**Hand-over after the visit to the hotel group**

They want a self-driving delivery robot with two cabins. It takes food, parcels and toiletries from the lobby to guests' doors, so that night staff can stay at the desk. We should plan for 2,000 a year.

- **Cabins:** two separate orders, each locked until its guest identifies himself at a touchscreen. One cabin holds at least 35 litres, the other 25. Payload is 15 kg, up to 7.5 kg in each. Goods stay locked in if power fails.
- **Size and mass:** 420 mm wide, 490 deep and 1,000 high at most, which the parking niches fix. It must turn on the spot within a 700 mm circle. Mass without goods: 53 kg, for handling on stairs.
- **Driving:** 1.5 m/s, stopping within 0.8 m when laden. Ramps to 8 degrees, thresholds to 12 mm. It must never drive down a stair, forwards or backwards.
- **Duty:** 8 hours on a charge, 24 V system, every day.
- **Dock:** theirs stays. It has two level contacts, one above the other, 28 mm apart, with their middle 68 mm above the floor, and gives 8 A.
- **Guests:** children will be near. A moving door may push with 70 N at most, and must open within 4 s. A stop button within reach of anyone standing by.
- **Flat battery:** staff must be able to push the robot aside for half an hour.
- **Surroundings:** indoors, carpet and tile, spilt drinks, daily wiping, knocks from luggage trolleys.
- **Cost:** works cost of 2,500 euros, tooling spread over three years.

We assemble in our own hall and have a small machine shop. Around us are the usual suppliers: foundries, circuit-board makers, sheet-metal and welding firms, plastics processors of every kind, forges, profile and wire makers, turners, rubber and foam converters, platers and painters.

## Design

**1. What the brief asks of the structure**

The parts sum to about 52 kg, and a few are still to be added. So I size on the 53 kg allowed, or 68 kg laden.

- Ramp: 68 × 9.81 × sin 8° = 93 N along the slope.
- Stop: at 1.8 m/s², 1.5² / (2 × 1.8) = 0.63 m. That takes about 95 N empty and 122 N laden.
- Energy: 8 hours from a 25.6 V, 20 Ah pack (512 Wh) allows 64 W on average.

**2. Two cabins in a 420 mm body**

Side by side, a 320 mm clear width would leave two cabins of about 156 mm, too narrow for a food bag. So they are stacked, each 320 wide and 409 deep. The upper is 330 high and holds about 42 litres; the lower is 235 high and holds just under 30.

The height is then nearly used up: lower floor at 269 mm, upper floor at 605, roof at 997.

**3. Doors that need no corridor**

A hinged door as wide as the body would sweep some 400 mm of corridor and could be walked into. Vertical sliding doors stay within the plan. The upper door slides down 315 mm outside the lower one; the lower slides up 240 mm behind the upper. Their faces are 12 mm apart. Only one cabin opens at a time. The open upper door's top stands at 619 mm, 1 mm under the upper cabin's threshold.

**4. Turning on the spot, with grip**

Two drive wheels stand at mid-length, with a caster near each corner. The rounded corners then sweep a 588 mm circle. With the drive axle 170 mm further back, the circle would grow to about 885 mm.

Six wheels on a rigid base would leave the drive wheels hanging at a threshold, so each rides on a trailing arm. It can drop about 17 mm. The spring gives 1.93 N/mm × 33 mm = 64 N; over levers of 154 and 104 mm, plus about 45 N of wheel and arm, each tyre carries 140 N. The casters keep about 45% of the empty weight.

The pivot lies only 48 mm above the floor and 104 mm ahead of the axle, so braking changes the tyre load by 48/104 = 0.46 of its force. Holding 93 N on the ramp, nose down, needs a friction of 93 / (280 − 43) = 0.39.

**5. Hub motors**

The ramp needs 93 / 2 × 0.0825 = 3.8 N m at each wheel. A bought 6.5 inch hub motor gives 8 N m rated, without gearing. An inboard gearmotor would have only 75 mm between wheel and battery, and the arm stands there. At 1.5 m/s the wheel turns at about 174 rpm. The spring brakes, 6 N m each, hold 145 N.

**6. A low floor under tall casters**

The casters' mounting faces are 98 mm high. Bolted straight to the base plate, they would lift everything above it by 67 mm, and the roof has 3 mm to spare. So the 6 mm bottom plate lies at 31 mm, and the casters hang from two 6 mm bridges on turned posts. The battery, 144 × 390 × 56 mm, lies flat between the arms. Upright behind the cabins it would cost more than 20 mm of their depth and raise the centre of mass.

Bottom plate, bridges, bridge posts, deck posts and rear tray are aluminium. In steel they would weigh 11 kg instead of 3.8, and the robot 59 kg. With the drive wheels hanging, half of the laden weight, 334 N, stands on each pair of casters, up to 128 mm beyond the deck posts. That is 43 N m on a section modulus of 1,450 mm³, or 29 MPa, where 6061-T6 yields at 240; the plate sags by about 2 mm. The bridges, with each caster 59 mm outside the posts, bear about as much.

**7. A frame that keeps four rails straight**

Four aluminium uprights, 684 mm long, stand on a 3 mm S355 deck; the front two carry the door rails. An aluminium deck would save another 2.7 kg, but give three times as far under the uprights, which stand some 100 mm outside the deck posts. A welded steel frame would need straightening or machining at the rail seats. An extrusion brings them, and one section with one hole pattern serves all four corners. Shelf and top plate are bent aluminium, to save mass.

The body stands on four 20 mm posts above a slot. A lidar looks out there at shin height, where a sensor on the roof would miss low obstacles.

**8. Driving the doors without pinching**

Each door hangs on four carriages. A cross shaft drives a belt on both sides, so the door does not rack. One turn moves it 60 mm; at two turns a second the longer stroke takes 2.6 s. A 20 W worm gearmotor turns the shaft: 0.49 N m × 12.6 rad/s = 6 W. The worm holds the door without power, which also locks it.

Current limits set the push, at a belt radius of 9.55 mm:

- Lower door closing: 0.35 N m gives 37 N, plus 17 N of weight, about 54 N.
- Upper door closing upward: 0.49 N m gives 51 N, less 21 N of weight, about 30 N.
- Upper door opening downward: 0.15 N m gives 16 N, plus 21 N, 37 N.

Sponge strips 6 mm thick line the closing edges and the upper door's foot. A ledge at that foot leaves 5 mm to the lower door, too little for a child's finger.

**9. Seeing stairs**

Two rangers, dipped by 16 degrees, look at the floor 850 mm ahead of the front casters, beyond the stopping distance. Four edge sensors look down beside the casters. Nothing looks at the floor far behind, so reversing is held to 0.15 m/s, where braking takes 6 mm.

**10. Processes at 2,000 a year**

- *Covers, doors, cabin liners:* injection-moulded ABS; PC-ABS where knocks are hardest. Thermoformed skins need cheaper tools, but every rib, boss and foot would be glued on and every edge trimmed, 2,000 times a year. The cost aim decides for moulds, which spread over 6,000 robots in three years. Moulding asks for draft, even walls and thin ribs.
- *Plates, trays, brackets:* laser-cut and bent, with no tools of their own. Flanges need bend radii and room for the press.
- *Posts:* turned from bar, aluminium for deck and bridges, free-cutting steel for the springs.
- *Axle clamps:* milled aluminium.
- *Door carriers and slot guards:* each fits both sides when turned over.

**11. Bought parts**

Hub motors, casters, MGN9 rails, HTD 3M belts and pulleys, worm gearmotors, battery, wheel driver, navigation computer, lidar, depth camera, 10.1 inch touch panel, router, speaker membrane, switches and screws.

**12. Cables**

The doors carry no wires. One trunk climbs the cabins' backs from base to cap, tied at six heights. The motor leads leave through the hollow axles and are tied to the deck posts, with slack for the arms. The battery lead is AWG12 behind a 20 A fuse. A separate 0.7 Ah pack feeds the brake coils while the release button is held.

**13. Order of assembly**

1. Bottom plate, posts, bridges, casters, pivot blocks.
2. Hub motors on their arms, then the springs.
3. Trays, electronics, battery, charging strips, deck posts.
4. Deck with lidar and uprights.
5. Shelf with door motors and shafts, panel stays, top plate, rails, belts.
6. Cabin liners, sill, trunk.
7. Lower door, slot guards, upper door.
8. Side panels, then the cap, which slides home in keyholes.
9. Rear panel and base shells.

For service, the battery slides out at the back after the rear shell and one clamp, with the robot standing.

**14. Check against the brief**

The model that follows still lacks the hand releases, the side stop buttons, the feet against tipping, a gentler stop for ramps and eight hours on an aged pack. All of them hold up its release.

- Envelope: met at nominal size, 420 × 490 × 997 mm. Width and depth are fully used, so the covers' tolerances may only go inward.
- Turning circle: met, 588 mm of the 700 allowed.
- Mass: not shown yet; the parts come to 59.1 − 7.2 = 51.9 kg with the aluminium in the base. That leaves 1.1 kg for the cables and the boards' components, which the sum leaves out, and for the parts still to be added; what they all weigh has to be worked out. The price is that the robot tips more easily.
- Volumes: met, 42 and just under 30 litres against 35 and 25.
- Payload: counted in the ramp and the laden stop; the cabin floors under 7.5 kg each are to be tested.
- Speed: met by the motor's rating; 160 W at 8 N m is 20 rad/s, or 1.65 m/s at the tyre, against 1.5.
- Laden stop: to be tested; estimated 0.63 m at a friction of 0.54, which limits braking to 121 N.
- Ramp: torque and brakes meet it; grip on wet tile to be tested. Laden and nose down, grip leaves little for stopping, so the robot takes ramps at 0.3 m/s.
- Threshold: to be tested. The casters need some run-up, and backing over one is the less certain case; whether 0.15 m/s is run-up enough has to be worked out.
- Stairs: to be tested both ways. Ahead, the rangers see about 220 mm beyond the laden stop, which leaves under 0.15 s to react at full speed; dipped by 17.5 degrees they would leave under 0.1 s. The reaction time has to be measured against that. Down an 8 degree ramp they find the floor at 1.73 m, within their 2 m range. They can hardly be set flatter, as the sill's lower edge is only about 2 mm above their view. Slow reversing is the price of having no rear ranger.
- 24 V: met by the 25.6 V pack. Eight hours: missed with an aged pack. The estimated draw of 65 W gives 7.9 hours even with a new one, so the controller darkens the 10 W touch panel while the robot drives, though it doesn't switch it off, as the panel runs the speaker; 1 W saved gives 512 / 64 = 8 hours with a new pack. A pack aged to 80% holds 410 Wh and allows 51 W. A pack that gives 64 W even when aged needs 512 / 0.8 = 640 Wh and weighs about 5 × 640 / 512 − 5 = 1.25 kg more, over the 1.1 kg left. How to save the other 13 W, or where a larger pack finds room and its mass is saved elsewhere, has to be worked out; the real draw is to be tested.
- Door force: to be tested; about 54 N by calculation, without the impact. Opening time: met, 2.6 s of the 4 allowed.
- Locked without power: met by the worm. The cost is a need missed: no hand release exists if a drive fails. Each drive must get one, worked by staff with a key, to free a trapped hand; how it gets past the worm has to be worked out.
- Dock: heights and current met, strips 28 mm apart about 68 mm, rated for 8 A. They lie 1.5 mm inside the rear shell's face, so contact with the hotel's dock is to be tested.
- Stop button: met for adults, missed for children. It stands about 970 mm high in the cap's rear rim; from the front one reaches some 470 mm across the roof. Each side panel must get another just behind the door carriers' way, within a child's reach and sunk in to keep the width; how the stop circuit runs through a panel that comes off has to be worked out.
- Unlocking at the touchscreen: to be tested with the software.
- Spills, wiping and knocks: to be tested. The doors have no seals; where a drink that runs in past them ends up has to be worked out. The cap's sound holes would let spilt drinks in to the electronics, so watertight acoustic membranes close them, one on the microphones' gasket and one under the roof above the speaker.
- Pushing with a flat battery: met, 0.7 Ah / 0.6 A is about an hour, where half an hour is asked.
- Cost: not costed; parts, assembly and the tooling's share have to be added up against the 2,500 euros. The common upright, the turned-over parts, gearless wheel motors and untooled sheet metal serve it.
- Weak spot outside the targets: a push of some 30 N at the top rim may lift the rear casters, an estimate to be tested; with a steel base it would take roughly 42 N. So may a power cut at speed: with a steel base the casters would stay down under 165 N of braking, but with the aluminium they do so under 165 × 30 / 42 = 118 N at most, and the spring brakes give 145 N. The centre of mass also rises by about a tenth, which leaves some 118 / 1.1 = 107 N, and an ordinary empty stop already takes 95 N. Nose down on an 8 degree ramp the same stop would take 95 + 72 = 167 N, so a gentler one must be devised for ramps. The robot could fall on a child, so fixed feet must catch the tilt further out than the casters; their gap over ramps and thresholds has to be worked out, and the overturning push and both kinds of stop tested.

design.py (build123d, millimetres) builds the pieces and their assembly, and ends with product, the parts list, where each made piece names the folder of its shop programs. Its other words: bodies: what moves as one, the first standing still; joins: how the copies of a body hold; joints: a tree, each at 0 in the pose drawn; stops: copies that meet at the end of a range; couples: gears, screws, belts and cables; rolls: how it runs on the floor; springs: their two ends; order: each copy with the way it comes from, and how far; show: about six seconds of the product at work; along: threaded on before the wire is fixed; carries: the load of its use; yearly: how many are made in a year; spec: the ratings, loads, sizes and flows of such a product; drives: what moves each axis; tools: tool points with their payload; harnesses: wires and cables with their ends, holds and runs, cut to length. Part 1 of 4:

FILE: design.py
"""Hotel delivery robot with two cabins. The front is -Y; the large covers and plates are drawn about the robot's centre on the floor."""
import math
from functools import cache

from build123d import *

# ---- Skin
HALF_W, HALF_D, CORNER = 210, 245, 70
WALL, DRAFT, SEAM = 3, 0.6, 1
BASE_Z, BASE_TOP, BASE_ROUND = 28, 217, 12
SLOT_TOP, SILL_TOP, SILL_INSET, SILL_BEVEL = 233, 269, 8.5, 10
BEVEL_TOP, BEVEL = 260, 8
SIDE_Y, SIDE_TOP = 166, 911
WRAP_Y = SIDE_Y + 1.5                                  # where the doors and the rear panel end
UPPER_Z, UPPER_TOP, UPPER_TRAVEL = 548, 934, 315
LOWER_Z, LOWER_TRAVEL, LOWER_INSET = 271, 240, 12
LOWER_TOP = UPPER_TOP - UPPER_TRAVEL                   # level with the top of the open upper door
SOFT_EDGE, LEDGE = 6, 8.5                              # sponge rubber on a door's closing edge, and the ledge that carries it
FOOT_LEDGE = 7                                         # at the upper door's foot; it leaves 5 to the lower door, too little for a child's finger
SIDE_SLOT_Z, SIDE_SLOT_Y = 332, -181
RAMP_Y = (-222, -194)                                  # the upper door's top edge steps down here
RIM_TOP, RIM_ROUND = 966, 6
SCREEN_TILT, SCREEN_Y, GLASS = 7, -98, (264, 184, 2)
ROOF_Z, ROOF_Y, ROOF_BLEND = 965, (-232, 55, 228), 300
HUMP, HUMP_Z, HUMP_LEAN = (406, 476, 65), 960, 55
LAMP_Z, LAMP_X, LAMP_H = 155, (80, 202), 18
BEZEL_Z, BEZEL_D = 149, 48
WINDOW_Z, WINDOW_X, WINDOW_D = 186, 14, 14
MARK_Z, MARKS = 246, [(-60, 14), (-26, 14), (8, 14), (66, 30)]      # y and length of each flank mark
VENT_X, VENT_Z, VENT_PITCH, VENTS = 55, 535, 9, 7      # rear vents
REAR_X, REAR_Z, REAR_SEAT = 100, (283, 895), 232       # rear panel screws
REAR_SLOT = 6.5                                        # the upper two locate the panel; slots at the lower two take up its length
WELL_HALF, WELL_Y, WELL_Z, BUTTON_X, BUTTON_Y = 65, 196, 956, 44, 221      # button recess in the rear rim
MIC_Y, MIC_R = 45, 28                                  # ring of six microphones
SKID_Y, LAP_Z, LAP = (-161, -122, -86), (390, 530, 660, 800), (7, 40)      # side panels' skids, and their laps behind the rear panel
NECK_X, NECK_Y, NECK_R, NECK_Z = 115, (-110, 230), 40, 207

# ---- Cabins
CABIN_W, CABIN_D, CABIN_Y, LINER_WALL = 320, 409, -205, 3.5
BEARER, BEARER_X = (20, 370, 4.5), (-125, 0, 125)      # rubber strips under the liners
UNDER_FLOOR = LINER_WALL + BEARER[2]
LIP, LIP_INSET = 15, 23.5                              # the upper floor lies this far under its threshold
UPPER_FLOOR, UPPER_CABIN = LOWER_TOP + 1 - LIP, 315 + LIP
LOWER_FLOOR, LOWER_CABIN = SILL_TOP, 235
FASCIA_Z, FASCIA_X, FASCIA_SCREW_Z = 563, 130, (542, 578)
JAMB_INSET, JAMB_Y = 22.5, -178                        # the liners' flanges return round the corners

# ---- Chassis
PLATE_Z, PLATE_T = BASE_Z + WALL, 6
FLOOR = PLATE_Z + PLATE_T
WHEEL_R, WHEEL_W, WHEEL_X = 82.5, 45, 170
AXLE_D, AXLE_FLATS = 16, 13
CASTER_X, CASTER_Y, CASTER_H, CASTER_R, TRAIL, CASTER_HOLES = 143, 178, 98, 37.5, 18, 22
SWEEP = CASTER_R + TRAIL + 3.5
CASTER_PLATE_Z, BRIDGE_TOP = CASTER_H - 2.5, CASTER_H + PLATE_T
BRIDGE_POST_XY, BRIDGE_POST_D, TRAY_HOLES = (84, 44), 16, (60, 20)
ARM_X, ARM_HALF, ARM_T, ARM_TOP = 121, 21, 3, 71.5
# The pivot lies low, so that driving and braking change the load on the tyre by less than half their force.
PIVOT_Y, PIVOT_Z, PIN_D, SWING = -104, 48, 10, (-9, 7)
PIVOT_BLOCK, PIVOT_HOLES = (33.6, 30, 25), (11, 10)
SADDLE, SADDLE_HOLES, AXLE_CAP_H, BACKING = (30, 40), (7, 12), 18, (29, 40, 10)
# 140 N on each tyre. The casters keep 45% of the empty weight, and stay down under some 107 N of braking; a stop takes 95 N, the spring brakes give 145.
SPRING_Y, SPRING_D, SPRING_WIRE, SPRING_FITTED, SPRING_FREE, SPRING_COILS = 50, 44, 3, 75, 108, 6
POST_SLOT, SEAT_SLOT, SEAT_PLAY = (27, 15), (30, 18), 0.3      # the spring post's way through the lower seat as the arm swings, and the seat's place in the arm
SPRING_Z = ARM_TOP + 3
SPRING_POST = SPRING_Z + SPRING_FITTED - 5 - FLOOR
DROOP_SLEEVE, BUMP_SLEEVE = 5.5, 46.3
BATTERY, BATTERY_Y, BATTERY_PLAY, THIN = (144, 390, 56), -10, 1.5, 1.5      # it slides out at the back, under the caster bridge
FOAM, PAD = 3, 2                                       # foam as cut, and as squeezed
BRACKET_T, BRACKET_HOLES, BRACKET_TOP = 2, (62, 221), FLOOR + 24
STRAP_TOP = FLOOR + BATTERY[2] + PAD + THIN
STRAP_X, STRAP_HOLES, COMPUTER_HOLES = BATTERY[0] / 2 + BATTERY_PLAY + THIN, (86, 32), (50, 35)
POST_XY, POST_D = (85, 68), 20
SHELL_SCREWS, SHELL_WELL_X = [(-189, -100), (189, -100), (-15, -225), (15, -225)], 68
CLIFF_X, CLIFF_Y, CLIFF_SCREW, CLIFF_EAR = 101, 225, 11, 8.5        # floor sensors look down between bridge post and caster, 7 outside the tyre's sweep
CLIFF_WINDOW = 20
RANGER_AT, RANGER_DIP, RANGER_HOLE, RANGER_TAB = (-165, 243), 16, 9, 14      # floor rangers look out under the sill at the floor, 850 ahead of the casters
TRAY_FACE, STANDOFF = 212, 8
LAMP_BOARD, LAMP_HOLES, LAMP_BOARD_X = (100, 18), (-30, 45), 123
DRIVER_XY, DRIVER, DRIVER_HOLES = (-95, 156), (150, 96), (70, 43)
RESERVE_XY, RESERVE, RESERVE_HOLE, RESERVE_LUG = (-103, 97), (112, 20, 48), 62, 2.5
BASE_BOARD_XY, BASE_BOARD = (95, 146), (150, 116)
BASE_BOARD_SPOTS = [(x, s * 53) for x in (-70, 0, 70) for s in (1, -1)]
CONTACT_Y, CONTACT_Z, CONTACT, CONTACT_SCREW_X = 238, 68, (116, 50, 4), 42
STRIP, STRIP_PITCH, STRIP_STUD_X = (100, 10), 28, 28
MAIN_SWITCH_X, MAIN_SWITCH_Z = -38, 128

# ---- Frame and door drives
DECK_T, TOP_T = 3, 3
DECK_TOP = LOWER_FLOOR - UNDER_FLOOR
DECK_Z = DECK_TOP - DECK_T
UPRIGHT = 684
MID_Z, TOP_Z, ALU = DECK_TOP + UPRIGHT / 2, DECK_TOP + UPRIGHT, 2
FRAME_X, FRAME_Y, FRAME_FRONT, FRAME_BACK = 168, -106, -146, -92
PORTS = [(174.5, -121), (173, -96.5)]
SHELF_TOP, SHELF_LOW, SHELF_SCREW_Z = UPPER_FLOOR - UNDER_FLOOR, 526, (536, 583)
LIDAR_Y, LIDAR_H, LIDAR_HOLES = -175, 41, 20
NECK_SCREWS = [(x, y) for x in (-106, 106) for y in (-30, 150)]
FLANK_X, FLANK_Z = 181, 244
SIDE_PIN_X, SIDE_PIN_Y, SIDE_LUG_X, SIDE_LUG_Y = 191, 78, 186, (-25, 72)
STAY_Z, STAY_HALF, STAY_PIN_Y = (MID_Z - 115, MID_Z + 115), 12, 28
KEYHOLE_X, KEYHOLE_Y, KEY_SLIDE, CAP_SCREW_X, CAP_SCREW_Y = 160, -165, 10, 178, 175
KEYHOLE_W, CAP_SLOT = 5, 5.5                           # they take up the moulded cap's width
RAIL, RAIL_PITCH, CARRIAGE_H, CARRIAGE_L = 660, 20, 10, 40          # MGN9 rail, MGN9H carriage
PULLEY_TEETH, PULLEY_D, BELT_T, BELT_W, BELT_PITCH = 20, 18.3, 1.2, 6, 3      # HTD 3M
BELT_R = (PULLEY_D + BELT_T) / 2
SHAFT_D, SHAFT_FLAT, MOTOR_HOLES = 8, 3, 14
CLAMP_SCREW, DOOR_BOSS_X, DOOR_BOSS = 5.5, 124, 4
IDLER_Z, RACE_W, DRAW_SCREW = 912, 10, 6
YOKE_X, YOKE_Z, YOKE_L = (-11.5, 8.5), (-8, 14, 23), 22
# torque: where the door board limits the motor; with the door's weight it gives 55 N at most on the closing edge.
# While the upper door opens, downward, the board lowers its limit to 0.15 N m: 37 N on its foot.
DOORS = {
    "Lower": dict(inset=LOWER_INSET, rail_y=-131, span=(288, 598), shaft=(-164, 559.5), clamp_z=589.5, run=1, torque=0.35,
                  rail_screws=(-160, 0, 160, 320), buffers=(-320, 240), bosses=(313, 573), motor_side=-1, travel=LOWER_TRAVEL, way=1),
    "Upper": dict(inset=0, rail_y=-104, span=(623, 898), shaft=(-60, 552), clamp_z=889.5, run=-1, torque=0.49,
                  rail_screws=(-140, 0, 140), buffers=(-300, 300), bosses=(648, 873), motor_side=1, travel=UPPER_TRAVEL, way=-1)}
GUARD_X, GUARD_T, GUARD_Y, GUARD_SCREWS = 195.5, 4, (-172.5, -149), [(-140, z) for z in (269, 860, 937)]
GUARD_HOLES = sorted({(y, MID_Z + s * (z - MID_Z)) for y, z in GUARD_SCREWS for s in (1, -1)})
GUARD_SINK, GUARD_HEAD = 6.9, 0.1                      # countersinks for ISO 10642 M3, and how far the heads lie under the guard's face
SENSOR_FRONT, SENSOR_BACK = (172, (292, 680)), (184, 894)           # x and heights of the end switches' screws
BOARD_T = 1.6
DOOR_BOARD, DOOR_BOARD_Y, DOOR_BOARD_HOLES = (100, 70), 30, (45, 30)
HEAD_BOARD, HEAD_BOARD_Y, HEAD_BOARD_HOLES, HEAD_BOARD_Z = (90, 100), 57, (40, 36), 983
SPEAKER_XY, SPEAKER_Z, SPEAKER_HOLE = (-95, 55), 983, 36
MEMBRANE = 0.3                                         # watertight, behind the cap's sound holes
ROUTER_XY, ROUTER_Z, ROUTER_HOLE = (105, 50), 982, 42
AERIAL_X, AERIAL_Y = (-110, -60, 110), 118
TRUNK_X, TRUNK_Z = 20, (295, 395, 490, 630, 766, 900)

CUT = Mode.SUBTRACT
SIDES = (1, -1)


def tan(degrees):
    return math.tan(math.radians(degrees))


def four(dx, dy, x=0, y=0):
    return [(x + i * dx, y + j * dy) for i in SIDES for j in (-1, 1)]


def mirrored(points):
    """A whole outline from its half at positive u."""
    return [*points, *[(-p[0], *p[1:]) for p in points[::-1]]]


def roof_z(y):
    """Height of the cap's front slope."""
    return ROOF_Z + (y - ROOF_Y[0]) * tan(SCREEN_TILT)


def leg_x(door):
    """Inner face of a door carrier's leg, which lies on the carriages."""
    return HALF_W - door["inset"] - WALL - DOOR_BOSS - THIN


def belt_x(door):
    return leg_x(door) - 8


SCREEN_PLANE = Plane(Location((0, SCREEN_Y, roof_z(SCREEN_Y)), (SCREEN_TILT, 0, 0)))
REAR_SLOPE = math.degrees(math.atan((roof_z(ROOF_Y[1]) - ROOF_Z) / (ROOF_Y[2] - ROOF_Y[1])))


# ---- Features. Sketches across X are in (y, z), across Y in (x, z), across Z in (x, y); a third number rounds a corner.
def across(axis, at):
    return {"X": Plane.YZ.offset(at), "Y": Plane.XZ.offset(-at), "Z": Plane.XY.offset(at)}[axis]


def along(axis):
    return Vector(*(float(axis == a) for a in "XYZ"))


def outline(plane, points):
    with BuildSketch(plane) as sketch:
        Polygon(*[p[:2] for p in points], align=None)
        for u, v, radius in (p for p in points if len(p) == 3 and p[2]):
            fillet(sketch.vertices().sort_by_distance((u, v, 0))[0], radius)
    return sketch.sketch


def rect(u0, u1, v0, v1, radius=0):
    return [(u0, v0, radius), (u1, v0, radius), (u1, v1, radius), (u0, v1, radius)]


def centred(w, h, radius=0, u=0, v=0):
    return rect(u - w / 2, u + w / 2, v - h / 2, v + h / 2, radius)


def prism(axis, a, b, points, mode=Mode.ADD):
    extrude(outline(across(axis, min(a, b)), points), amount=abs(b - a), dir=along(axis), mode=mode)


def tapered(axis, a, b, first, second, mode=Mode.ADD):
    loft([outline(across(axis, a), first), outline(across(axis, b), second)], ruled=True, mode=mode)


def pegs(axis, a, b, d, spots=((0, 0),), mode=Mode.ADD, draft=0):
    """Round bosses, d across at a and widening toward b by the draft."""
    way = along(axis) * math.copysign(1, b - a)
    with Locations(*[Plane(across(axis, a).from_local_coords(s), z_dir=way).location for s in spots]):
        if draft:
            Cone(d / 2, d / 2 + abs(b - a) * tan(draft), abs(b - a), align=(Align.CENTER, Align.CENTER, Align.MIN), mode=mode)
        else:
            Cylinder(d / 2, abs(b - a), align=(Align.CENTER, Align.CENTER, Align.MIN), mode=mode)


def holes(axis, a, b, d, spots=((0, 0),), draft=0):
    pegs(axis, a, b, d, spots, CUT, draft)


def slots(axis, a, b, length, width, spots, angle=0, mode=CUT):
    with BuildSketch(across(axis, min(a, b))) as sketch:
        with Locations(*spots):
            SlotOverall(length, width, rotation=angle)
    extrude(sketch.sketch, amount=abs(b - a), dir=along(axis), mode=mode)


def turned(points, mode=Mode.ADD):
    """A profile in (radius, z), revolved about Z."""
    revolve(outline(Plane.XZ, points), Axis.Z, mode=mode)


def bent(path, t, radius=None):
    """Section of sheet that lies to the left of a path with square corners, bent to an inside radius."""
    radius = radius or t
    ways = [((b[0] - a[0]) / math.dist(a, b), (b[1] - a[1]) / math.dist(a, b)) for a, b in zip(path, path[1:])]
    near, far = [], []
    for (u, v), before, after in zip(path, [(0, 0), *ways], [*ways, (0, 0)]):
        turn = round(before[0] * after[1] - before[1] * after[0])
        near.append((u, v, abs(turn) * (radius + t * (turn > 0))))
        far.append((u - t * (before[1] + after[1]), v + t * (before[0] + after[0]), abs(turn) * (radius + t * (turn < 0))))
    return near + far[::-1]


def flipped(points, side):
    return [(side * p[0], *p[1:]) for p in points]


# ---- Skin
def nose(inset, past=0, end=-1):
    """Plan of the front (or rear) end up to the side seam; its flanks have 1 degree of draft."""
    half, depth = HALF_W - inset, HALF_D - inset
    return mirrored([(half + past * tan(1), end * (WRAP_Y - past)), (half - (depth - WRAP_Y) * tan(1), end * depth, CORNER - inset)])


@cache
def base_body(inset):
    """Half of the base, from the seam forward."""
    # The base parts at its middle, and its top falls toward the ends by the draft of both faces
    y0, y1 = (-SEAM / 2 if inset == 0 else 2), inset - HALF_D
    with BuildPart() as body:
        prism("Z", 0, SLOT_TOP, mirrored([(HALF_W - inset + y0 * tan(DRAFT), y0), (HALF_W - inset + y1 * tan(DRAFT), y1, CORNER - inset)]))
        prism("X", -HALF_D, HALF_D, [(y0, BASE_Z + inset), (y0, BASE_TOP - inset + y0 * tan(2 * DRAFT)),
                                     (-250, BASE_TOP - inset - 250 * tan(2 * DRAFT)), (-250, BASE_Z + inset)], Mode.INTERSECT)
        fillet([e for e in body.edges() if e.bounding_box().size.Z < 10 and e.center().Y < -10], BASE_ROUND - inset)
    return body.part


def caster_well(side, mode):
    pegs("Z", FLOOR, 0, 2 * SWEEP - 3, [(side * CASTER_X, -CASTER_Y)], mode, 5)
    pegs("Z", FLOOR, 0, CLIFF_WINDOW, [(side * CLIFF_X, -CLIFF_Y)], mode, 5)        # the floor sensor's view


def base_shell():
    """What the two base shells share: wall, bottom lip with the caster wells, and the lamp windows."""
    add(base_body(0))
    add(base_body(WALL), mode=CUT)
    prism("Z", 20, PLATE_Z + 1, mirrored([(197, 5), (195, -88, 3), (182, -88, 3), (180, -229, 58), (28, -229, 2), (25, -217, 2)]), CUT)
    for s in SIDES:
        caster_well(s, CUT)
    slots("Y", -250, -190, LAMP_X[1] - LAMP_X[0], LAMP_H, [(s * sum(LAMP_X) / 2, LAMP_Z) for s in SIDES])


def neck_opening(depth):
    prism("Z", NECK_Z - 3, SLOT_TOP, mirrored([(NECK_X + 0.5 + (depth + 5) * tan(DRAFT), 5), (NECK_X + 0.5, -depth - 0.5, NECK_R)]), CUT)


@cache
def make_front_shell():
    with BuildPart() as shell:
        base_shell()
        neck_opening(-NECK_Y[0])
        holes("Z", 20, FLOOR, 4.5, SHELL_SCREWS)
        holes("Y", -250, -230, BEZEL_D + 0.4, [(0, BEZEL_Z)])
        holes("Y", -250, -230, WINDOW_D + 0.4, [(s * WINDOW_X, WINDOW_Z) for s in SIDES])
    return shell.part


SHELL_WELLS = [(s * SHELL_WELL_X, CONTACT_Z) for s in SIDES]


@cache
def make_rear_shell():
    """Its lip slides onto two screws under the chassis, and two screws from behind hold it."""
    with BuildPart() as shell:
        base_shell()
        neck_opening(NECK_Y[1])
        for x, y in SHELL_SCREWS[:2]:
            prism("Z", 20, FLOOR, [(x - 2.8, y + 14), (x - 2.2, y - 3, 2), (x + 2.2, y - 3, 2), (x + 2.8, y + 14)], CUT)
        pegs("Y", -CONTACT_Y, 2 - HALF_D, 13, SHELL_WELLS, draft=3)
        holes("Y", -CONTACT_Y - WALL, -250, 8.5, SHELL_WELLS, draft=3)
        holes("Y", -250, -230, 4.5, SHELL_WELLS)
        prism("Y", -250, -230, centred(CONTACT[0] + 2, CONTACT[1] + 2, 7, v=CONTACT_Z), CUT)      # charging plate
        holes("Y", -250, -230, 26, [(-MAIN_SWITCH_X, MAIN_SWITCH_Z)])                             # main switch
        holes("Y", -250, -230, 22, [(0, BEZEL_Z)])                                                # rear ultrasonic sensor
    return shell.part


@cache
def corner_lens(side):
    def bar(length, height, x):
        ends = [centred(length - less, height - less, (height - less) / 2 - 0.2, side * x, LAMP_Z) for less in (1.1, 0)]
        tapered("Y", -HALF_D - 1, -202.5, *ends)

    middle, length = sum(LAMP_X) / 2, LAMP_X[1] - LAMP_X[0]
    with BuildPart() as flange:
        bar(length - 6, LAMP_H + 10, middle - 8)
        add(base_body(WALL), mode=Mode.INTERSECT)
    with BuildPart() as lens:
        bar(length - 0.4, LAMP_H - 0.4, middle)
        add(base_body(0), mode=Mode.INTERSECT)
        add(flange.part)
        add(base_body(WALL + 1.2), mode=CUT)
    return lens.part


def make_right_lens():
    return corner_lens(1)


def make_left_lens():
    return corner_lens(-1)


@cache
def make_bezel():
    """Dished ring round the ultrasonic sensor; z = 0 is the shell's inner face."""
    r = BEZEL_D / 2
    with BuildPart() as bezel:
        turned([(10, -1.5), (r + 3, -1.5), (r + 3, 0), (r, 0), (r, WALL, 1), (r - 5, WALL), (10, 0.5)])
    return bezel.part


@cache
def make_camera_window():
    with BuildPart() as window:
        turned([(0, -1.2), (WINDOW_D / 2 + 2.5, -1.2), (WINDOW_D / 2 + 2.5, 0), (WINDOW_D / 2, 0), (WINDOW_D / 2, 2.5), (0, 2.5)])
    return window.part


def neck_notches():
    """Ways for the lidar's and the flank lamps' leads."""
    for axis, a, b, u in (("Y", NECK_Y[0] - 1, NECK_Y[0] + 6, 0), ("X", -NECK_X - 1, NECK_X + 1, 95)):
        prism(axis, a, b, [(u - 13, DECK_Z + 1), (u - 11, DECK_Z - 20, 5), (u + 11, DECK_Z - 20, 5), (u + 13, DECK_Z + 1)], CUT)


@cache
def make_neck():
    """Collar round the posts, behind the lidar's field."""
    lean = (DECK_Z - NECK_Z) * tan(DRAFT)

    def plan(inset):
        return rect(inset - NECK_X, NECK_X - inset, NECK_Y[0] + inset, NECK_Y[1] - inset, NECK_R - inset)

    with BuildPart() as neck:
        tapered("Z", NECK_Z, DECK_Z, plan(0), plan(lean))
        tapered("Z", NECK_Z, DECK_Z, plan(WALL), plan(WALL + lean), CUT)
        for x, y in NECK_SCREWS:
            prism("Z", DECK_Z - WALL, DECK_Z, centred(14, 18, 2, x, y))
        pegs("Z", DECK_Z - 8, DECK_Z - 1, 6.5, NECK_SCREWS, draft=1)
        holes("Z", DECK_Z - 8, DECK_Z, 2.3, NECK_SCREWS)
        neck_notches()
    return neck.part


SILL_SCREWS = [(x, -216) for x in (-120, 0, 120)]


@cache
def jamb(grow):
    """What lies behind the liners' flanges and their returns."""
    with BuildPart() as body:
        prism("Z", DECK_Z, RIM_TOP, nose(JAMB_INSET - grow, 20))
        prism("Z", DECK_Z, RIM_TOP, rect(-HALF_W, HALF_W, CABIN_Y - grow, 0), Mode.INTERSECT)
        fillet(body.edges().filter_by(Axis.Z).group_by(Axis.Y)[0], 8 + grow)
    return body.part


@cache
def make_sill():
    """Its bevel leaves no ledge for a finger under the upper door."""
    def band(wall, past, mode):
        knee, inset = SILL_TOP - SILL_BEVEL - wall / 3, SILL_INSET + wall
        tapered("Z", SLOT_TOP, knee, nose(inset, past), nose(inset + 0.5, past), mode)
        tapered("Z", knee, SILL_TOP - wall, nose(inset + 0.5, past), nose(LOWER_INSET + wall / 2, past), mode)

    with BuildPart() as sill:
        band(0, 20, Mode.ADD)
        band(WALL, 5, CUT)
        prism("Z", SLOT_TOP, SILL_TOP, rect(-HALF_W, HALF_W, -SIDE_Y - SEAM, 0), CUT)
        add(jamb(0.5), mode=CUT)
        pegs("Z", DECK_TOP, SILL_TOP - 1, 15, SILL_SCREWS, draft=2)
        holes("Z", DECK_TOP + WALL, SILL_TOP + 1, 9.5, SILL_SCREWS, draft=2)
        holes("Z", DECK_TOP, SILL_TOP, 4.5, SILL_SCREWS)
    return sill.part


def wrap(inset, width, side_view):
    """A wall that runs round both front corners, trimmed to its side view."""
    with BuildPart() as wall:
        prism("Z", -10, TOP_Z, nose(inset))
        prism("Z", -10, TOP_Z, nose(inset + width, 2), CUT)
        prism("X", -HALF_D, HALF_D, side_view, Mode.INTERSECT)
    return wall.part


def door_panel(door, side_view, ribs, ledges):
    """A panel with ledges at its edges, and ribs and four insert bosses behind it."""
    inset = door["inset"]
    inner = inset + WALL - HALF_D
    spots = [(s * DOOR_BOSS_X, z) for s in SIDES for z in door["bosses"]]
    with BuildPart() as panel:
        add(wrap(inset, WALL, rect(-250, 0, SLOT_TOP, TOP_Z)))
        for width, ledge in ledges:
            add(wrap(inset + 1, width - 1, ledge))
        prism("X", -HALF_D, HALF_D, side_view, Mode.INTERSECT)
        for x in (-90, -30, 30, 90):
            prism("Y", inner - 1, inner + 3, rect(x - 0.8, x + 0.8, *ribs))
        for z in ribs:
            prism("Y", inner - 1, inner + 3, rect(-105, 105, z - 0.8, z + 0.8))
        pegs("Y", inner + DOOR_BOSS, inner - 1, 8, spots, draft=1)
        holes("Y", inner + DOOR_BOSS, inner - 1, 4, spots)
    return panel.part


EDGE_DRAFT = 1                                         # of a door's top and bottom edges: mm over the depth of its wrap, degrees on a padded edge
UPPER_LEDGE, UPPER_FOOT, LOWER_LEDGE = UPPER_TOP - SOFT_EDGE, UPPER_Z + SOFT_EDGE, LOWER_Z + SOFT_EDGE


def edge_rise(y):
    return (y + HALF_D) * tan(EDGE_DRAFT)


@cache
def make_upper_door():
    top = [(y, UPPER_LEDGE - edge_rise(y)) for y in (RAMP_Y[0] + 7, -250)]
    side_view = [*[(y, UPPER_FOOT + edge_rise(y)) for y in (-250, -160)], (-160, SIDE_TOP - 1.4), (RAMP_Y[1], SIDE_TOP - 1, 12), *top]
    ledge = [(-250, UPPER_LEDGE - WALL), (RAMP_Y[0] + 6, UPPER_LEDGE - 2.6), (RAMP_Y[0] + 6, UPPER_TOP), (-250, UPPER_TOP)]
    foot = [(-250, UPPER_Z), (-160, UPPER_Z), (-160, UPPER_FOOT + 2.8), (-250, UPPER_FOOT + 3.7)]
    return door_panel(DOORS["Upper"], side_view, (UPPER_Z + 45, UPPER_TOP - 20), [(LEDGE, ledge), (FOOT_LEDGE, foot)])


@cache
def make_lower_door():
    side_view = [*[(y, LOWER_LEDGE + edge_rise(y)) for y in (-240, -174)], (-174, SIDE_SLOT_Z - 3), (SIDE_SLOT_Y, SIDE_SLOT_Z, 5),
                 (SIDE_SLOT_Y, LOWER_TOP - EDGE_DRAFT), (-240, LOWER_TOP)]
    ledges = [[(-240, z - way), (-170, z - way), (-170, z + way * 2.8), (-240, z + way * 3.5)] for z, way in ((LOWER_LEDGE, 1), (LOWER_TOP, -1))]
    return door_panel(DOORS["Lower"], side_view, (LOWER_Z + 20, LOWER_TOP - 20), [(LEDGE, ledge) for ledge in ledges])


@cache
def make_upper_soft_edge():
    return wrap(0, LEDGE, rect(-250, RAMP_Y[0] + 1, 0, SOFT_EDGE))


@cache
def make_foot_soft_edge():
    return wrap(0, FOOT_LEDGE, rect(-250, -169, 0, SOFT_EDGE))


@cache
def make_lower_soft_edge():
    return wrap(LOWER_INSET, LEDGE, rect(-250, -177, 0, SOFT_EDGE))


@cache
def make_threshold():
    """Sealed to the upper liner, it keeps goods and spills in and bridges the gap to the doors' tops."""
    top, foot = UPPER_FLOOR + LIP, UPPER_FLOOR - 12

    def form(wall):
        with BuildPart() as body:
            tapered("Z", foot - wall, top - wall, nose(LIP_INSET + wall), nose(LIP_INSET + wall + 0.5))
            prism("X", -HALF_D, HALF_D, [(-250, foot - 5), (CABIN_Y - wall, foot - 5), (CABIN_Y - wall - 0.3, top + 3), (-250, top + 3)], Mode.INTERSECT)
        return body.part

    with BuildPart() as threshold:
        add(form(0))
        fillet(threshold.edges().group_by(Axis.Z)[-1], 1)
        add(form(2.5), mode=CUT)
    return threshold.part


def flank(inset, top):
    """Section of a side panel's face, from the foot of its bevel up."""
    return [(HALF_W - BEVEL - inset, SLOT_TOP), (HALF_W - inset, BEVEL_TOP, 30 - inset), (HALF_W - inset, top)]


def mark(y, length, gap=0):
    """A slanted flank mark."""
    a, h = length / 2 - gap, 6 - gap
    return [(y - a - 2, MARK_Z - h, 1.5), (y + a - 2, MARK_Z - h, 1.5), (y + a + 2, MARK_Z + h, 1.5), (y - a + 2, MARK_Z + h, 1.5)]


SIDE_FEET = [(s * y, z + 6) for y, z in [(SIDE_PIN_Y, DECK_Z), *[(STAY_PIN_Y, z - STAY_HALF) for z in STAY_Z]] for s in SIDES]


@cache
def make_right_panel():
    inner, lug = HALF_W - WALL, TOP_Z + TOP_T
    with BuildPart() as panel:
        prism("Y", -SIDE_Y, SIDE_Y, flank(0, SIDE_TOP) + flank(WALL, SIDE_TOP)[::-1])
        for y, length in MARKS:
            prism("X", 190, HALF_W + 1, mark(y, length), CUT)
        for y in (-42, 55, 158):                       # ribs, clear of the door carriers
            prism("Z", 290, 890, [(inner + 1, y - 0.9), (inner + 1, y + 0.9), (inner - 9, y + 0.65), (inner - 9, y - 0.65)])
        for z in (300, 390, *[z + 1.5 for y, z in SIDE_FEET[2::2]], 600, 800, 880):
            prism("Y", -56, 158, [(inner + 1, z - 0.9), (inner + 1, z + 0.9), (inner - 8, z + 0.65), (inner - 8, z - 0.65)])
        for y in SKID_Y:                               # a panel that is leant on rides on the carrier, clear of its screws
            prism("Z", 290, 900, [(inner + 1, y - 1), (inner + 1, y + 1), (inner - 2.7, y + 0.8), (inner - 2.7, y - 0.8)])
        for z in LAP_Z:                                # pads that bear on the rear upright, and laps behind the rear panel
            tapered("X", inner + 1, leg_x(DOORS["Upper"]) - CARRIAGE_H + 0.3, centred(2, 40, 0, -FRAME_Y, z), centred(1.4, 20, 0, -FRAME_Y, z))
            prism("Z", z - LAP[1] / 2, z + LAP[1] / 2, [(inner + 1, SIDE_Y - 2), (inner + 1, SIDE_Y), (inner - 0.5, SIDE_Y), (inner - 0.8, SIDE_Y + LAP[0]),
                                                        (inner - 2.5, SIDE_Y + LAP[0]), (inner - 2.5, SIDE_Y - 2)])
        for y in SIDE_LUG_Y:                           # tongues that rise behind the cap and lie on the top plate
            prism("Y", y - 14, y + 14, [(inner + 1, SIDE_TOP), (inner - 2, SIDE_TOP), (inner - 2, lug + WALL, 3), (SIDE_LUG_X - 7, lug + WALL),
                                        (SIDE_LUG_X - 7, lug), (inner - 5, lug), (inner - 5, SIDE_TOP - WALL), (inner + 1, SIDE_TOP - WALL - 0.1)])
        for y, z in SIDE_FEET:                         # feet that drop over the pins of deck and stays
            tapered("X", inner + 1, SIDE_PIN_X - 7, rect(y - 11, y + 11, z, z + WALL), rect(y - 7, y + 7, z + 0.25, z + WALL - 0.25))
            holes("Z", z - 1, z + WALL + 1, 4.5, [(SIDE_PIN_X, y)])
        holes("Z", lug, lug + WALL, 4.5, [(SIDE_LUG_X, y) for y in SIDE_LUG_Y])
    return panel.part


@cache
def make_left_panel():
    with BuildPart() as panel:
        mirror(make_right_panel(), about=Plane.YZ)
    return panel.part


@cache
def make_right_flank_lens():
    with BuildPart() as lens:
        for y, length in MARKS:
            prism("X", 190, HALF_W, mark(y, length, 0.25))
        prism("Y", -SIDE_Y, SIDE_Y, flank(0.3, 300) + flank(WALL + 1, 300)[::-1], Mode.INTERSECT)
        prism("Y", MARKS[0][0] - 15, MARKS[-1][0] + 23, flank(WALL, 300) + flank(WALL + 1.5, 300)[::-1])
        prism("X", 190, HALF_W, rect(-SIDE_Y, SIDE_Y, MARK_Z - 10, MARK_Z + 9), Mode.INTERSECT)
    return lens.part


@cache
def make_left_flank_lens():
    with BuildPart() as lens:
        mirror(make_right_flank_lens(), about=Plane.YZ)
    return lens.part


@cache
def rear_body(inset, past=0):
    with BuildPart() as body:
        prism("Z", BEVEL_TOP, TOP_Z, nose(inset, past, 1))
        tapered("Z", SLOT_TOP - 1, BEVEL_TOP, nose(inset + BEVEL, past, 1), nose(inset, past, 1))
    return body.part


REAR_SCREWS = [(s * REAR_X, z) for s in SIDES for z in REAR_Z]


@cache
def make_rear_panel():
    """Service panel with screw wells and vents."""
    inner = HALF_D - WALL
    with BuildPart() as panel:
        add(rear_body(0))
        add(rear_body(WALL, 2), mode=CUT)
        prism("X", -HALF_D, HALF_D, [(160, SLOT_TOP + EDGE_DRAFT), (250, SLOT_TOP), (250, SIDE_TOP + 0.3), (160, SIDE_TOP + 0.3 - EDGE_DRAFT)], Mode.INTERSECT)
        for x in (-125, 0, 125):
            prism("Z", 310, 870, [(x - 0.9, inner + 1), (x + 0.9, inner + 1), (x + 0.7, inner - 6), (x - 0.7, inner - 6)])
        pegs("Y", REAR_SEAT, inner + 1, 16, REAR_SCREWS, draft=3)
        holes("Y", REAR_SEAT + WALL, HALF_D + 1, 10.5, REAR_SCREWS, draft=3)
        holes("Y", REAR_SEAT, HALF_D, 4.5, REAR_SCREWS[1::2])
        slots("Y", REAR_SEAT, HALF_D, REAR_SLOT, 4.5, REAR_SCREWS[::2], 90)
        slots("Y", inner - 1, HALF_D + 1, 80, 4, [(s * VENT_X, VENT_Z + k * VENT_PITCH) for s in SIDES for k in range(VENTS)])
    return panel.part


@cache
def cap_body(inset):
    """A flat rim, and in it a roof with sloping flanks."""
    front, crest, back = ROOF_Y
    with BuildPart() as hump:
        with BuildSketch(Plane.XY.offset(HUMP_Z - inset / math.sin(math.radians(HUMP_LEAN)))):
            RectangleRounded(*HUMP)
        extrude(amount=42, taper=HUMP_LEAN)
        prism("X", -HALF_D, HALF_D, [(front - 20, 940), (back + 20, 940), (back + 20, ROOF_Z - 20 * tan(REAR_SLOPE) - inset),
                                     (crest, roof_z(crest) - inset, ROOF_BLEND - inset), (front - 20, roof_z(front - 20) - inset)], Mode.INTERSECT)
        roof = [f for f in hump.faces() if f.normal_at().Z > 0.9]
        fillet([e for f in roof for e in f.edges() if sum(e in g.edges() for g in roof) == 1], 20 - inset)
    with BuildPart() as body:
        with BuildSketch(Plane.XY.offset(SIDE_TOP + SEAM - inset)):
            RectangleRounded(2 * (HALF_W - inset), 2 * (HALF_D - inset), CORNER - inset)
        extrude(amount=RIM_TOP - SIDE_TOP - SEAM, taper=DRAFT)
        fillet(body.edges().group_by(Axis.Z)[-1], RIM_ROUND - inset)
        add(hump.part)
    return body.part


CAP_SCREWS = [(s * CAP_SCREW_X, CAP_SCREW_Y) for s in SIDES]
KEYHOLES = [(s * KEYHOLE_X, KEYHOLE_Y) for s in SIDES]
HEAD_SCREWS = four(*HEAD_BOARD_HOLES, y=MIC_Y + 4)
SPEAKER_SCREWS = [(SPEAKER_XY[0], SPEAKER_XY[1] + s * SPEAKER_HOLE) for s in SIDES]
ROUTER_SCREWS = [(ROUTER_XY[0], ROUTER_XY[1] + s * ROUTER_HOLE) for s in SIDES]
MICS = [(MIC_R * math.cos(k * math.pi / 3), MIC_Y + MIC_R * math.sin(k * math.pi / 3)) for k in range(6)]


def door_relief(mode):
    """Where the cap's skirt rises over the upper door."""
    prism("X", -HALF_D, HALF_D, [(RAMP_Y[1], 900), (RAMP_Y[1], SIDE_TOP + SEAM), (RAMP_Y[0], UPPER_TOP + 2, 12), (-300, UPPER_TOP + 2), (-300, 900)], mode)


def well(grow, mode):
    tapered("Z", WELL_Z - grow, 1000, *[rect(-WELL_HALF - g, WELL_HALF + g, WELL_Y - g, HALF_D + 30 + g, 16 + g) for g in (grow, grow + 6)], mode)


def screen_pocket(grow, depth, mode):
    """Runs up along the mould's pull from a floor that lies depth under the screen's face."""
    face = outline(SCREEN_PLANE.offset(-depth), centred(GLASS[0] + 2 * grow, GLASS[1] + 2 * grow, max(4 + grow, 3)))
    extrude(face, amount=30, dir=(0, 0, 1), mode=mode)


@cache
def make_top_cap():
    with BuildPart() as inside:
        screen_pocket(3.5, GLASS[2] + 2.2, Mode.ADD)
        well(WALL, Mode.ADD)
        pegs("Z", TOP_Z + TOP_T, 1000, 8.5, CAP_SCREWS + KEYHOLES, draft=DRAFT)
        for z, spots in ((HEAD_BOARD_Z, HEAD_SCREWS), (SPEAKER_Z, SPEAKER_SCREWS), (ROUTER_Z, ROUTER_SCREWS)):
            pegs("Z", z, 1000, 6, spots, draft=1)
        pegs("Z", HEAD_BOARD_Z + PAD, 1000, 6, MICS, draft=1)
        add(cap_body(WALL / 2), mode=Mode.INTERSECT)
    with BuildPart() as cap:
        add(cap_body(0))
        add(cap_body(WALL), mode=CUT)
        door_relief(CUT)
        add(inside.part)
        screen_pocket(0.6, GLASS[2], CUT)
        screen_pocket(-9, 10, CUT)
        well(0, CUT)
        holes("Z", WELL_Z - WALL, WELL_Z, 16.2, [(k * BUTTON_X, BUTTON_Y) for k in (-1, 0, 1)])      # 16 mm panel buttons
        holes("Z", TOP_Z + TOP_T, TOP_Z + TOP_T + 6.5, 5, CAP_SCREWS + KEYHOLES)
        for top, spots in ((RIM_TOP + 7, CAP_SCREWS), (roof_z(KEYHOLE_Y), KEYHOLES)):
            holes("Z", top - 2.2, TOP_Z + TOP_T + 6, 4.7, spots, DRAFT)
        for z, depth, spots in ((HEAD_BOARD_Z, 8.5, HEAD_SCREWS), (SPEAKER_Z, 8, SPEAKER_SCREWS), (ROUTER_Z, 8, ROUTER_SCREWS)):
            holes("Z", z, z + depth, 2.3, spots)
        holes("Z", HEAD_BOARD_Z, 1000, 2, MICS)
        holes("Z", SPEAKER_Z, 1000, 2, [(SPEAKER_XY[0] + 6 * i, SPEAKER_XY[1] + 6 * j) for i in (-1, 0, 1) for j in range(-3, 4)])
    return cap.part


def tub(height, grow, past=0, mode=Mode.ADD):
    """A cabin's room, grown by a wall."""
    # Full size at the mouth; the floor is level, so the ceiling takes the draft of both
    def frame(y):
        half = CABIN_W / 2 + grow - y * tan(DRAFT)
        return rect(-half, half, -grow, height + grow - y * tan(2 * DRAFT), 14 + grow)

    back = Plane((0, CABIN_D + grow, 0), x_dir=(1, 0, 0), z_dir=(0, -1, tan(DRAFT)))
    loft([outline(across("Y", -past), frame(-past)), outline(back, frame(CABIN_D + grow))], ruled=True, mode=mode)


def liner(height, low, high, screw_z):
    """Origin: the middle of the floor's front edge. The flange runs from low to high and returns round both corners as a jamb."""
    with BuildPart() as part:
        with Locations((0, -CABIN_Y, -MID_Z)):
            add(jamb(0))
            add(jamb(-WALL), mode=CUT)
        prism("X", -HALF_W, HALF_W, [(-1, low), (JAMB_Y - CABIN_Y, low + 0.7), (JAMB_Y - CABIN_Y, high - 0.7), (-1, high)], Mode.INTERSECT)
        tub(height, LINER_WALL)
        tub(height, 0, 1, CUT)
        holes("Y", 0, WALL, 4.5, [(s * FASCIA_X, screw_z) for s in SIDES])
    return part.part


@cache
def make_upper_liner():
    return liner(UPPER_CABIN, *[z - UPPER_FLOOR for z in (FASCIA_Z + 0.5, TOP_Z - 0.5, FASCIA_SCREW_Z[1])])


@cache
def make_lower_liner():
    return liner(LOWER_CABIN, *[z - LOWER_FLOOR for z in (DECK_TOP + 0.5, FASCIA_Z - 0.5, FASCIA_SCREW_Z[0])])


@cache
def make_screen():
    """Touch panel computer under a cover glass; z = 0 is the face."""
    with BuildPart() as screen:
        prism("Z", -GLASS[2], 0, centred(*GLASS[:2], 4))
        prism("Z", -11, -GLASS[2], centred(238, 156, 3))
        prism("Z", -28, -11, centred(150, 90, 4, v=5))
        prism("Z", -1, 0, centred(217, 136), CUT)
        sockets("Screen")
    return screen.part


@cache
def make_display():
    with BuildPart() as display:
        prism("Z", -1, 0, centred(217, 136))           # active area of 10.1 inch, 16:10
    return display.part


# ---- Chassis
CASTERS = four(CASTER_X, CASTER_Y)
BRIDGE_POSTS = [p for s in SIDES for p in four(*BRIDGE_POST_XY, y=s * CASTER_Y)]
PIVOT_SCREWS = [p for s in SIDES for p in four(*PIVOT_HOLES, s * ARM_X, PIVOT_Y)]
BASE_BOARD_SCREWS = [(BASE_BOARD_XY[0] + x, BASE_BOARD_XY[1] + y) for x, y in BASE_BOARD_SPOTS]
DRIVER_SCREWS = four(*DRIVER_HOLES, *DRIVER_XY)
LAMP_STANDOFFS = [(s * (LAMP_BOARD_X + u), LAMP_Z) for s in SIDES for u in LAMP_HOLES]
FLANK_BOARD_Y = 10
FLANK_STANDOFFS = [(FLANK_BOARD_Y - u, FLANK_Z) for u in LAMP_HOLES]
CAMERA_SCREWS = [(s * 22, WINDOW_Z) for s in SIDES]
CONTACT_SCREWS = [(s * CONTACT_SCREW_X, CONTACT_Z) for s in SIDES]
CLIFF_SCREWS = [(s * (CLIFF_X + CLIFF_SCREW), CLIFF_Y - CASTER_Y) for s in SIDES]
SPRING_POSTS = [(s * ARM_X, SPRING_Y) for s in SIDES]
PLATE_M4 = four(*STRAP_HOLES) + four(*BRACKET_HOLES) + four(*SHELL_SCREWS[1]) + SHELL_SCREWS[2:]
BRIDGE_M5 = [p for s in SIDES for p in four(CASTER_HOLES, CASTER_HOLES, s * CASTER_X)]
RESERVE_SCREWS = [(RESERVE_XY[0] + s * RESERVE_HOLE, RESERVE_XY[1]) for s in SIDES]
BATTERY_PAD = (110, 18, 3)
BATTERY_ENDS = [BATTERY_Y - s * (BATTERY[1] / 2 + PAD) for s in SIDES]
STANDOFF_HOLE, CLINCH_HOLE = 4.2, 5.4                  # self-clinching M3 standoff and M4 nut


@cache
def make_bottom_plate():
    well_x, well_y, arm_in, arm_out = CASTER_X - SWEEP, CASTER_Y - SWEEP, ARM_X - ARM_HALF, ARM_X + ARM_HALF
    with BuildPart() as plate:
        quarter = [(arm_out - 5, 86, 3), (196, 86, 4), (196, well_y, 4), (well_x, well_y, 58), (well_x, 196, 30), (93, 214, 4), (93, 232, 4)]
        prism("Z", PLATE_Z, FLOOR, mirrored([(x, -y, r) for x, y, r in quarter[::-1]] + quarter))
        slots("Z", PLATE_Z, FLOOR, 164, 7, [(s * (arm_in + ARM_T / 2), -4) for s in SIDES], 90)      # the arms' flanges dip in here
        holes("Z", PLATE_Z, FLOOR, 9, four(*POST_XY))
        holes("Z", PLATE_Z, FLOOR, 6.6, SPRING_POSTS + BRIDGE_POSTS)
        holes("Z", PLATE_Z, FLOOR, 5, PIVOT_SCREWS)
        holes("Z", PLATE_Z, FLOOR, 4, PLATE_M4)
    return plate.part


@cache
def make_caster_bridge():
    """Origin between the casters; +Y points to the robot's end."""
    with BuildPart() as bridge:
        prism("Z", CASTER_H, BRIDGE_TOP, mirrored([(66, -28, 4), (74, -54, 6), (94, -54, 6), (104, -30, 4), (174, -30, 5), (174, 30, 5), (136, 30, 6), (122, 57, 6), (74, 57, 6), (66, 28, 4)]))
        holes("Z", CASTER_H, BRIDGE_TOP, 6.6, four(*BRIDGE_POST_XY))
        holes("Z", CASTER_H, BRIDGE_TOP, 8, [(s * CLIFF_X, CLIFF_Y - CASTER_Y) for s in SIDES])
        holes("Z", CASTER_H, BRIDGE_TOP, 5, BRIDGE_M5)
        holes("Z", CASTER_H, BRIDGE_TOP, 4, four(*TRAY_HOLES))
        holes("Z", CASTER_H, BRIDGE_TOP, 3, CLIFF_SCREWS)
    return bridge.part


@cache
def make_pivot_block():
    with BuildPart() as block:
        prism("Z", 0, PIVOT_BLOCK[2], centred(*PIVOT_BLOCK[:2]))
        holes("X", -ARM_HALF, ARM_HALF, PIN_D + 2, [(0, PIVOT_Z - FLOOR)])
        holes("Z", 0, PIVOT_BLOCK[2], 5.5, four(*PIVOT_HOLES))
    return block.part


@cache
def make_swing_arm():
    """A channel, open below, that trails from the pivot at its origin and passes under the axle."""
    web, tail = ARM_TOP - PIVOT_Z, SPRING_Y - PIVOT_Y + SPRING_D / 2
    with BuildPart() as arm:
        prism("Y", -10, tail, bent([(ARM_HALF, -12), (ARM_HALF, web), (-ARM_HALF, web), (-ARM_HALF, -12)], ARM_T))
        prism("X", -30, 30, [(-10, -10, 9), (6, -10, 6), (14, -6, 6), (115, -6, 20), (tail, 6, 4), (tail, web), (22, web), (22, 12, 3), (-10, 12, 9)], Mode.INTERSECT)
        holes("X", -30, 30, PIN_D)
        holes("Z", web - ARM_T, web, CLAMP_HOLE, four(*SADDLE_HOLES, y=-PIVOT_Y))
        slots("Z", web - ARM_T, web, *[size + SEAT_PLAY for size in SEAT_SLOT], [(0, SPRING_Y - PIVOT_Y)], 90)
    return arm.part


PIN_FIT, PIN_HEAD, CLIP_GROOVE = 0.04, (14, 2.5), (8, 1.05)         # groove for DIN 6799 8
PIN_GRIP = 2 * ARM_HALF + 0.6
PIN_L = PIN_GRIP + 3.4


@cache
def make_pivot_pin():
    r, head, groove = (PIN_D - PIN_FIT) / 2, PIN_HEAD[0] / 2, CLIP_GROOVE[0] / 2
    with BuildPart() as pin:
        turned([(0, -PIN_HEAD[1]), (head, -PIN_HEAD[1]), (head, 0), (r, 0), (r, PIN_GRIP), (groove, PIN_GRIP), (groove, PIN_GRIP + CLIP_GROOVE[1]),
                (r, PIN_GRIP + CLIP_GROOVE[1]), (r, PIN_L - 0.8), (r - 0.8, PIN_L), (0, PIN_L)])
    return pin.part


CLAMP_GAP, CLAMP_HOLE, AXLE_GROOVE = 1, 5.5, AXLE_D + 0.1
SADDLE_H = WHEEL_R - ARM_TOP - CLAMP_GAP / 2
GROOVE_DEPTH = (AXLE_FLATS - CLAMP_GAP) / 2


def axle_block(height):
    """Half of the clamp that squeezes the axle's flats; the grooved face is at z = 0."""
    with BuildPart() as block:
        prism("Z", -height, 0, centred(*SADDLE, 3))
        prism("Z", -GROOVE_DEPTH, 0, centred(SADDLE[0], AXLE_GROOVE), CUT)
        holes("Z", -height, 0, CLAMP_HOLE, four(*SADDLE_HOLES))
    return block.part


@cache
def make_axle_saddle():
    return axle_block(SADDLE_H)


@cache
def make_axle_cap():
    return axle_block(AXLE_CAP_H)


@cache
def make_axle_backing():
    """Lies under the arm's web and takes the clamp's four screws, at 5 N m. It bears their bending, so that web and saddle are only squeezed."""
    with BuildPart() as backing:
        prism("Z", -BACKING[2], 0, centred(*BACKING[:2]))
        holes("Z", -BACKING[2], 0, 5, four(*SADDLE_HOLES))
    return backing.part


TAP_DRILL = {3: 2.5, 4: 3.3, 5: 4.2, 6: 5, 8: 6.8}
POST_THREAD = 2.5                                      # diameters deep


def post(d, length, thread):
    """A bar with a tapped hole in each end."""
    with BuildPart() as bar:
        pegs("Z", 0, length, d)
        chamfer(bar.edges().filter_by(GeomType.CIRCLE), 0.5)
        for z, way in ((0, 1), (length, -1)):
            holes("Z", z, z + way * POST_THREAD * thread, thread)
            holes("Z", z, z + way * (POST_THREAD * thread + 5), TAP_DRILL[thread])
    return bar.part


SPRING_POST_D = 12


@cache
def make_spring_post():
    return post(SPRING_POST_D, SPRING_POST, 6)


@cache
def make_deck_post():
    return post(POST_D, DECK_Z - FLOOR, 8)


@cache
def make_bridge_post():
    return post(BRIDGE_POST_D, CASTER_H - FLOOR, 6)


SPIGOT_R, SEAT_R, SEAT_T, SEAT_TOP, SEAT_RIB = SPRING_D / 2 - SPRING_WIRE - 0.2, SPRING_D / 2, SPRING_Z - ARM_TOP, 6, 2
UPPER_SEAT, UPPER_SEAT_BORE = [(SEAT_R, -3), (SEAT_R, 0), (SPIGOT_R, 0), (SPIGOT_R, 4.5), (SPIGOT_R - 0.5, 5)], 6.6

@cache
def make_lower_seat():
    """The spring holds it down, and its oblong spigot keeps the slot along the arm.
    The bump stop lands on the flat top round that slot; ribs under that top bear on the arm."""
    with BuildPart() as seat:
        turned([(0, 0), (SEAT_R, 0), (SEAT_R - 0.1, SEAT_T), (SPIGOT_R, SEAT_T), (SPIGOT_R - 0.1, SEAT_TOP, 1), (0, SEAT_TOP)])
        with BuildSketch() as groove:
            Circle(SPIGOT_R - SEAT_RIB)
            SlotOverall(*SEAT_SLOT, rotation=90, mode=CUT)
            with GridLocations(0, 10, 1, 2):
                Rectangle(SPRING_D, SEAT_RIB, mode=CUT)
        extrude(amount=SEAT_TOP - WALL, mode=CUT)
        slots("Z", 0.5 - ARM_T, 0, *SEAT_SLOT, [(0, 0)], 90, Mode.ADD)
        slots("Z", -ARM_T, SEAT_TOP, *POST_SLOT, [(0, 0)], 90)
        chamfer(seat.faces().sort_by(Axis.Z)[0].outer_wire().edges(), 0.5)
        fillet(seat.faces().sort_by(Axis.Z)[-1].inner_wires()[0].edges(), 1)
    return seat.part


@cache
def make_upper_seat():
    with BuildPart() as seat:
        turned([(UPPER_SEAT_BORE / 2, UPPER_SEAT[0][1]), *UPPER_SEAT, (UPPER_SEAT_BORE / 2, UPPER_SEAT[-1][1])])
    return seat.part


@cache
def tube(outer, bore, length):
    with BuildPart() as part:
        pegs("Z", 0, length, outer)
        holes("Z", 0, length, bore)
    return part.part


def make_spring():
    return tube(SPRING_D, SPRING_D - 2 * SPRING_WIRE, SPRING_FITTED)


DROOP_D, BUMP_D, SLEEVE_BORE = 28, 26, SPRING_POST_D - 0.3      # 70 Shore A; the coils pass the bump stop with 2 to spare at full bump


def make_droop_stop():
    return tube(DROOP_D, SLEEVE_BORE, DROOP_SLEEVE)


def make_bump_stop():
    return tube(BUMP_D, SLEEVE_BORE, BUMP_SLEEVE)


@cache
def make_battery_stop():
    with BuildPart() as stop:
        prism("X", -70, 70, bent([(-230, FLOOR), (BATTERY_ENDS[0], FLOOR), (BATTERY_ENDS[0], BRACKET_TOP)], BRACKET_T))
        holes("Z", FLOOR, FLOOR + BRACKET_T, 4.5, four(*BRACKET_HOLES)[::2])
    return stop.part


@cache
def make_battery_clamp():
    """Its front leg holds the pack in; its two ears carry the charging plate and the rear shell."""
    top = CONTACT_Z + 10
    with BuildPart() as clamp:
        prism("X", -75, 75, bent([(BATTERY_ENDS[1], BRACKET_TOP), (BATTERY_ENDS[1], FLOOR), (CONTACT_Y, FLOOR), (CONTACT_Y, top)], BRACKET_T))
        prism("Z", FLOOR, top, rect(-35, 35, 215, HALF_D + 10, 4), CUT)
        holes("Z", FLOOR, FLOOR + BRACKET_T, 4.5, four(*BRACKET_HOLES)[1::2])
        holes("Y", CONTACT_Y - BRACKET_T, CONTACT_Y, CLINCH_HOLE, CONTACT_SCREWS + SHELL_WELLS)
    return clamp.part


@cache
def make_battery_strap():
    x, foot, top, toe = STRAP_X - THIN, FLOOR, STRAP_TOP - THIN, STRAP_HOLES[0] + 8
    with BuildPart() as strap:
        prism("Y", -45, 45, bent([(-toe, foot), (-x, foot), (-x, top), (x, top), (x, foot), (toe, foot)], THIN))
        holes("Z", foot, foot + THIN, 4.5, four(*STRAP_HOLES))
        holes("Z", top, STRAP_TOP, STANDOFF_HOLE, four(*COMPUTER_HOLES))
    return strap.part


@cache
def make_battery_pad():
    with BuildPart() as pad:
        prism("Z", 0, FOAM, centred(*BATTERY_PAD))
    return pad.part


@cache
def make_front_tray():
    """Carries the depth camera, the ultrasonic sensor and two lamp boards."""
    face = -TRAY_FACE - THIN
    with BuildPart() as tray:
        prism("X", -175, 175, bent([(face, 200), (face, BRIDGE_TOP), (-148, BRIDGE_TOP)], THIN))
        prism("Y", face, -148, mirrored([(88, BRIDGE_TOP), (88, LAMP_Z - 12, 4), (175, LAMP_Z - 12, 3), (175, LAMP_Z + 12, 3),
                                         (32, LAMP_Z + 12, 4), (32, 200, 3)]), Mode.INTERSECT)
        holes("Y", face, -TRAY_FACE, STANDOFF_HOLE, LAMP_STANDOFFS)
        holes("Y", face, -TRAY_FACE, 18.3, [(0, BEZEL_Z)])          # M18 sensor barrel
        holes("Y", face, -TRAY_FACE, 3.4, CAMERA_SCREWS)
        prism("Y", face, -TRAY_FACE, centred(20, 13, 3, v=WINDOW_Z), CUT)
        holes("Z", BRIDGE_TOP, BRIDGE_TOP + THIN, 4.5, four(*TRAY_HOLES, y=-CASTER_Y))
    return tray.part


@cache
def make_rear_tray():
    """Carries the base board, the wheel driver, the reserve pack, two lamp boards, the rear ultrasonic sensor and the main switch."""
    face, top = TRAY_FACE + THIN, BRIDGE_TOP + THIN
    with BuildPart() as tray:
        prism("Z", BRIDGE_TOP, top, [(-175, 87, 4), (175, 87, 4), (175, 208), (-175, 208)])
        for a, b, y, z in ((-175, -84, face, LAMP_Z + 12), (84, 175, face, LAMP_Z + 12), (-16, 16, face, BEZEL_Z + 16),
                           (MAIN_SWITCH_X - 18, MAIN_SWITCH_X + 18, CONTACT_Y + THIN, MAIN_SWITCH_Z + 17)):
            prism("X", a, b, bent([(200, BRIDGE_TOP), (y, BRIDGE_TOP), (y, z)], THIN))
        holes("Z", BRIDGE_TOP, top, STANDOFF_HOLE, BASE_BOARD_SCREWS + DRIVER_SCREWS)
        holes("Z", BRIDGE_TOP, top, CLINCH_HOLE, RESERVE_SCREWS)
        holes("Y", TRAY_FACE, face, STANDOFF_HOLE, LAMP_STANDOFFS)
        holes("Y", TRAY_FACE, face, 18.3, [(0, BEZEL_Z)])           # M18 sensor barrel
        holes("Y", CONTACT_Y, CONTACT_Y + THIN, 20.2, [(MAIN_SWITCH_X, MAIN_SWITCH_Z)])
        holes("Z", BRIDGE_TOP, top, 4.5, four(*TRAY_HOLES, y=CASTER_Y))
        holes("Z", BRIDGE_TOP, top, 13, four(*BRIDGE_POST_XY, y=CASTER_Y)[::2])
    return tray.part


@cache
def make_contact_plate():
    with BuildPart() as plate:
        tapered("Z", 0, CONTACT[2], centred(*CONTACT[:2], 6), centred(CONTACT[0] - 0.1, CONTACT[1] - 0.1, 5.95))
        holes("Z", 0, CONTACT[2], 4.5, [(s * CONTACT_SCREW_X, 0) for s in SIDES], 1)
        holes("Z", 0, CONTACT[2], 3.4, four(STRIP_STUD_X, STRIP_PITCH / 2), 1)
    return plate.part


@cache
def make_charging_strip():
    with BuildPart() as strip:
        prism("Z", 0, THIN, centred(*STRIP, 3))
        holes("Z", 0, THIN, 3, [(s * STRIP_STUD_X, 0) for s in SIDES])
    return strip.part


# ---- Frame
UPRIGHT_SCREWS = [p for x, y in PORTS for p in four(x, y)]
SIDE_LUGS = [(s * SIDE_LUG_X, y) for s in SIDES for y in SIDE_LUG_Y]
BEARING_SEAT = 15.99
SHELF_SCREWS = [(k * FRAME_Y, z) for k in SIDES for z in SHELF_SCREW_Z]
RANGER_SCREWS = [(RANGER_AT[0] + s * RANGER_HOLE * math.cos(math.radians(RANGER_DIP)), RANGER_AT[1] + s * RANGER_HOLE * math.sin(math.radians(RANGER_DIP))) for s in SIDES]
FASCIA_SCREWS = [(s * FASCIA_X, z) for z in FASCIA_SCREW_Z for s in SIDES]
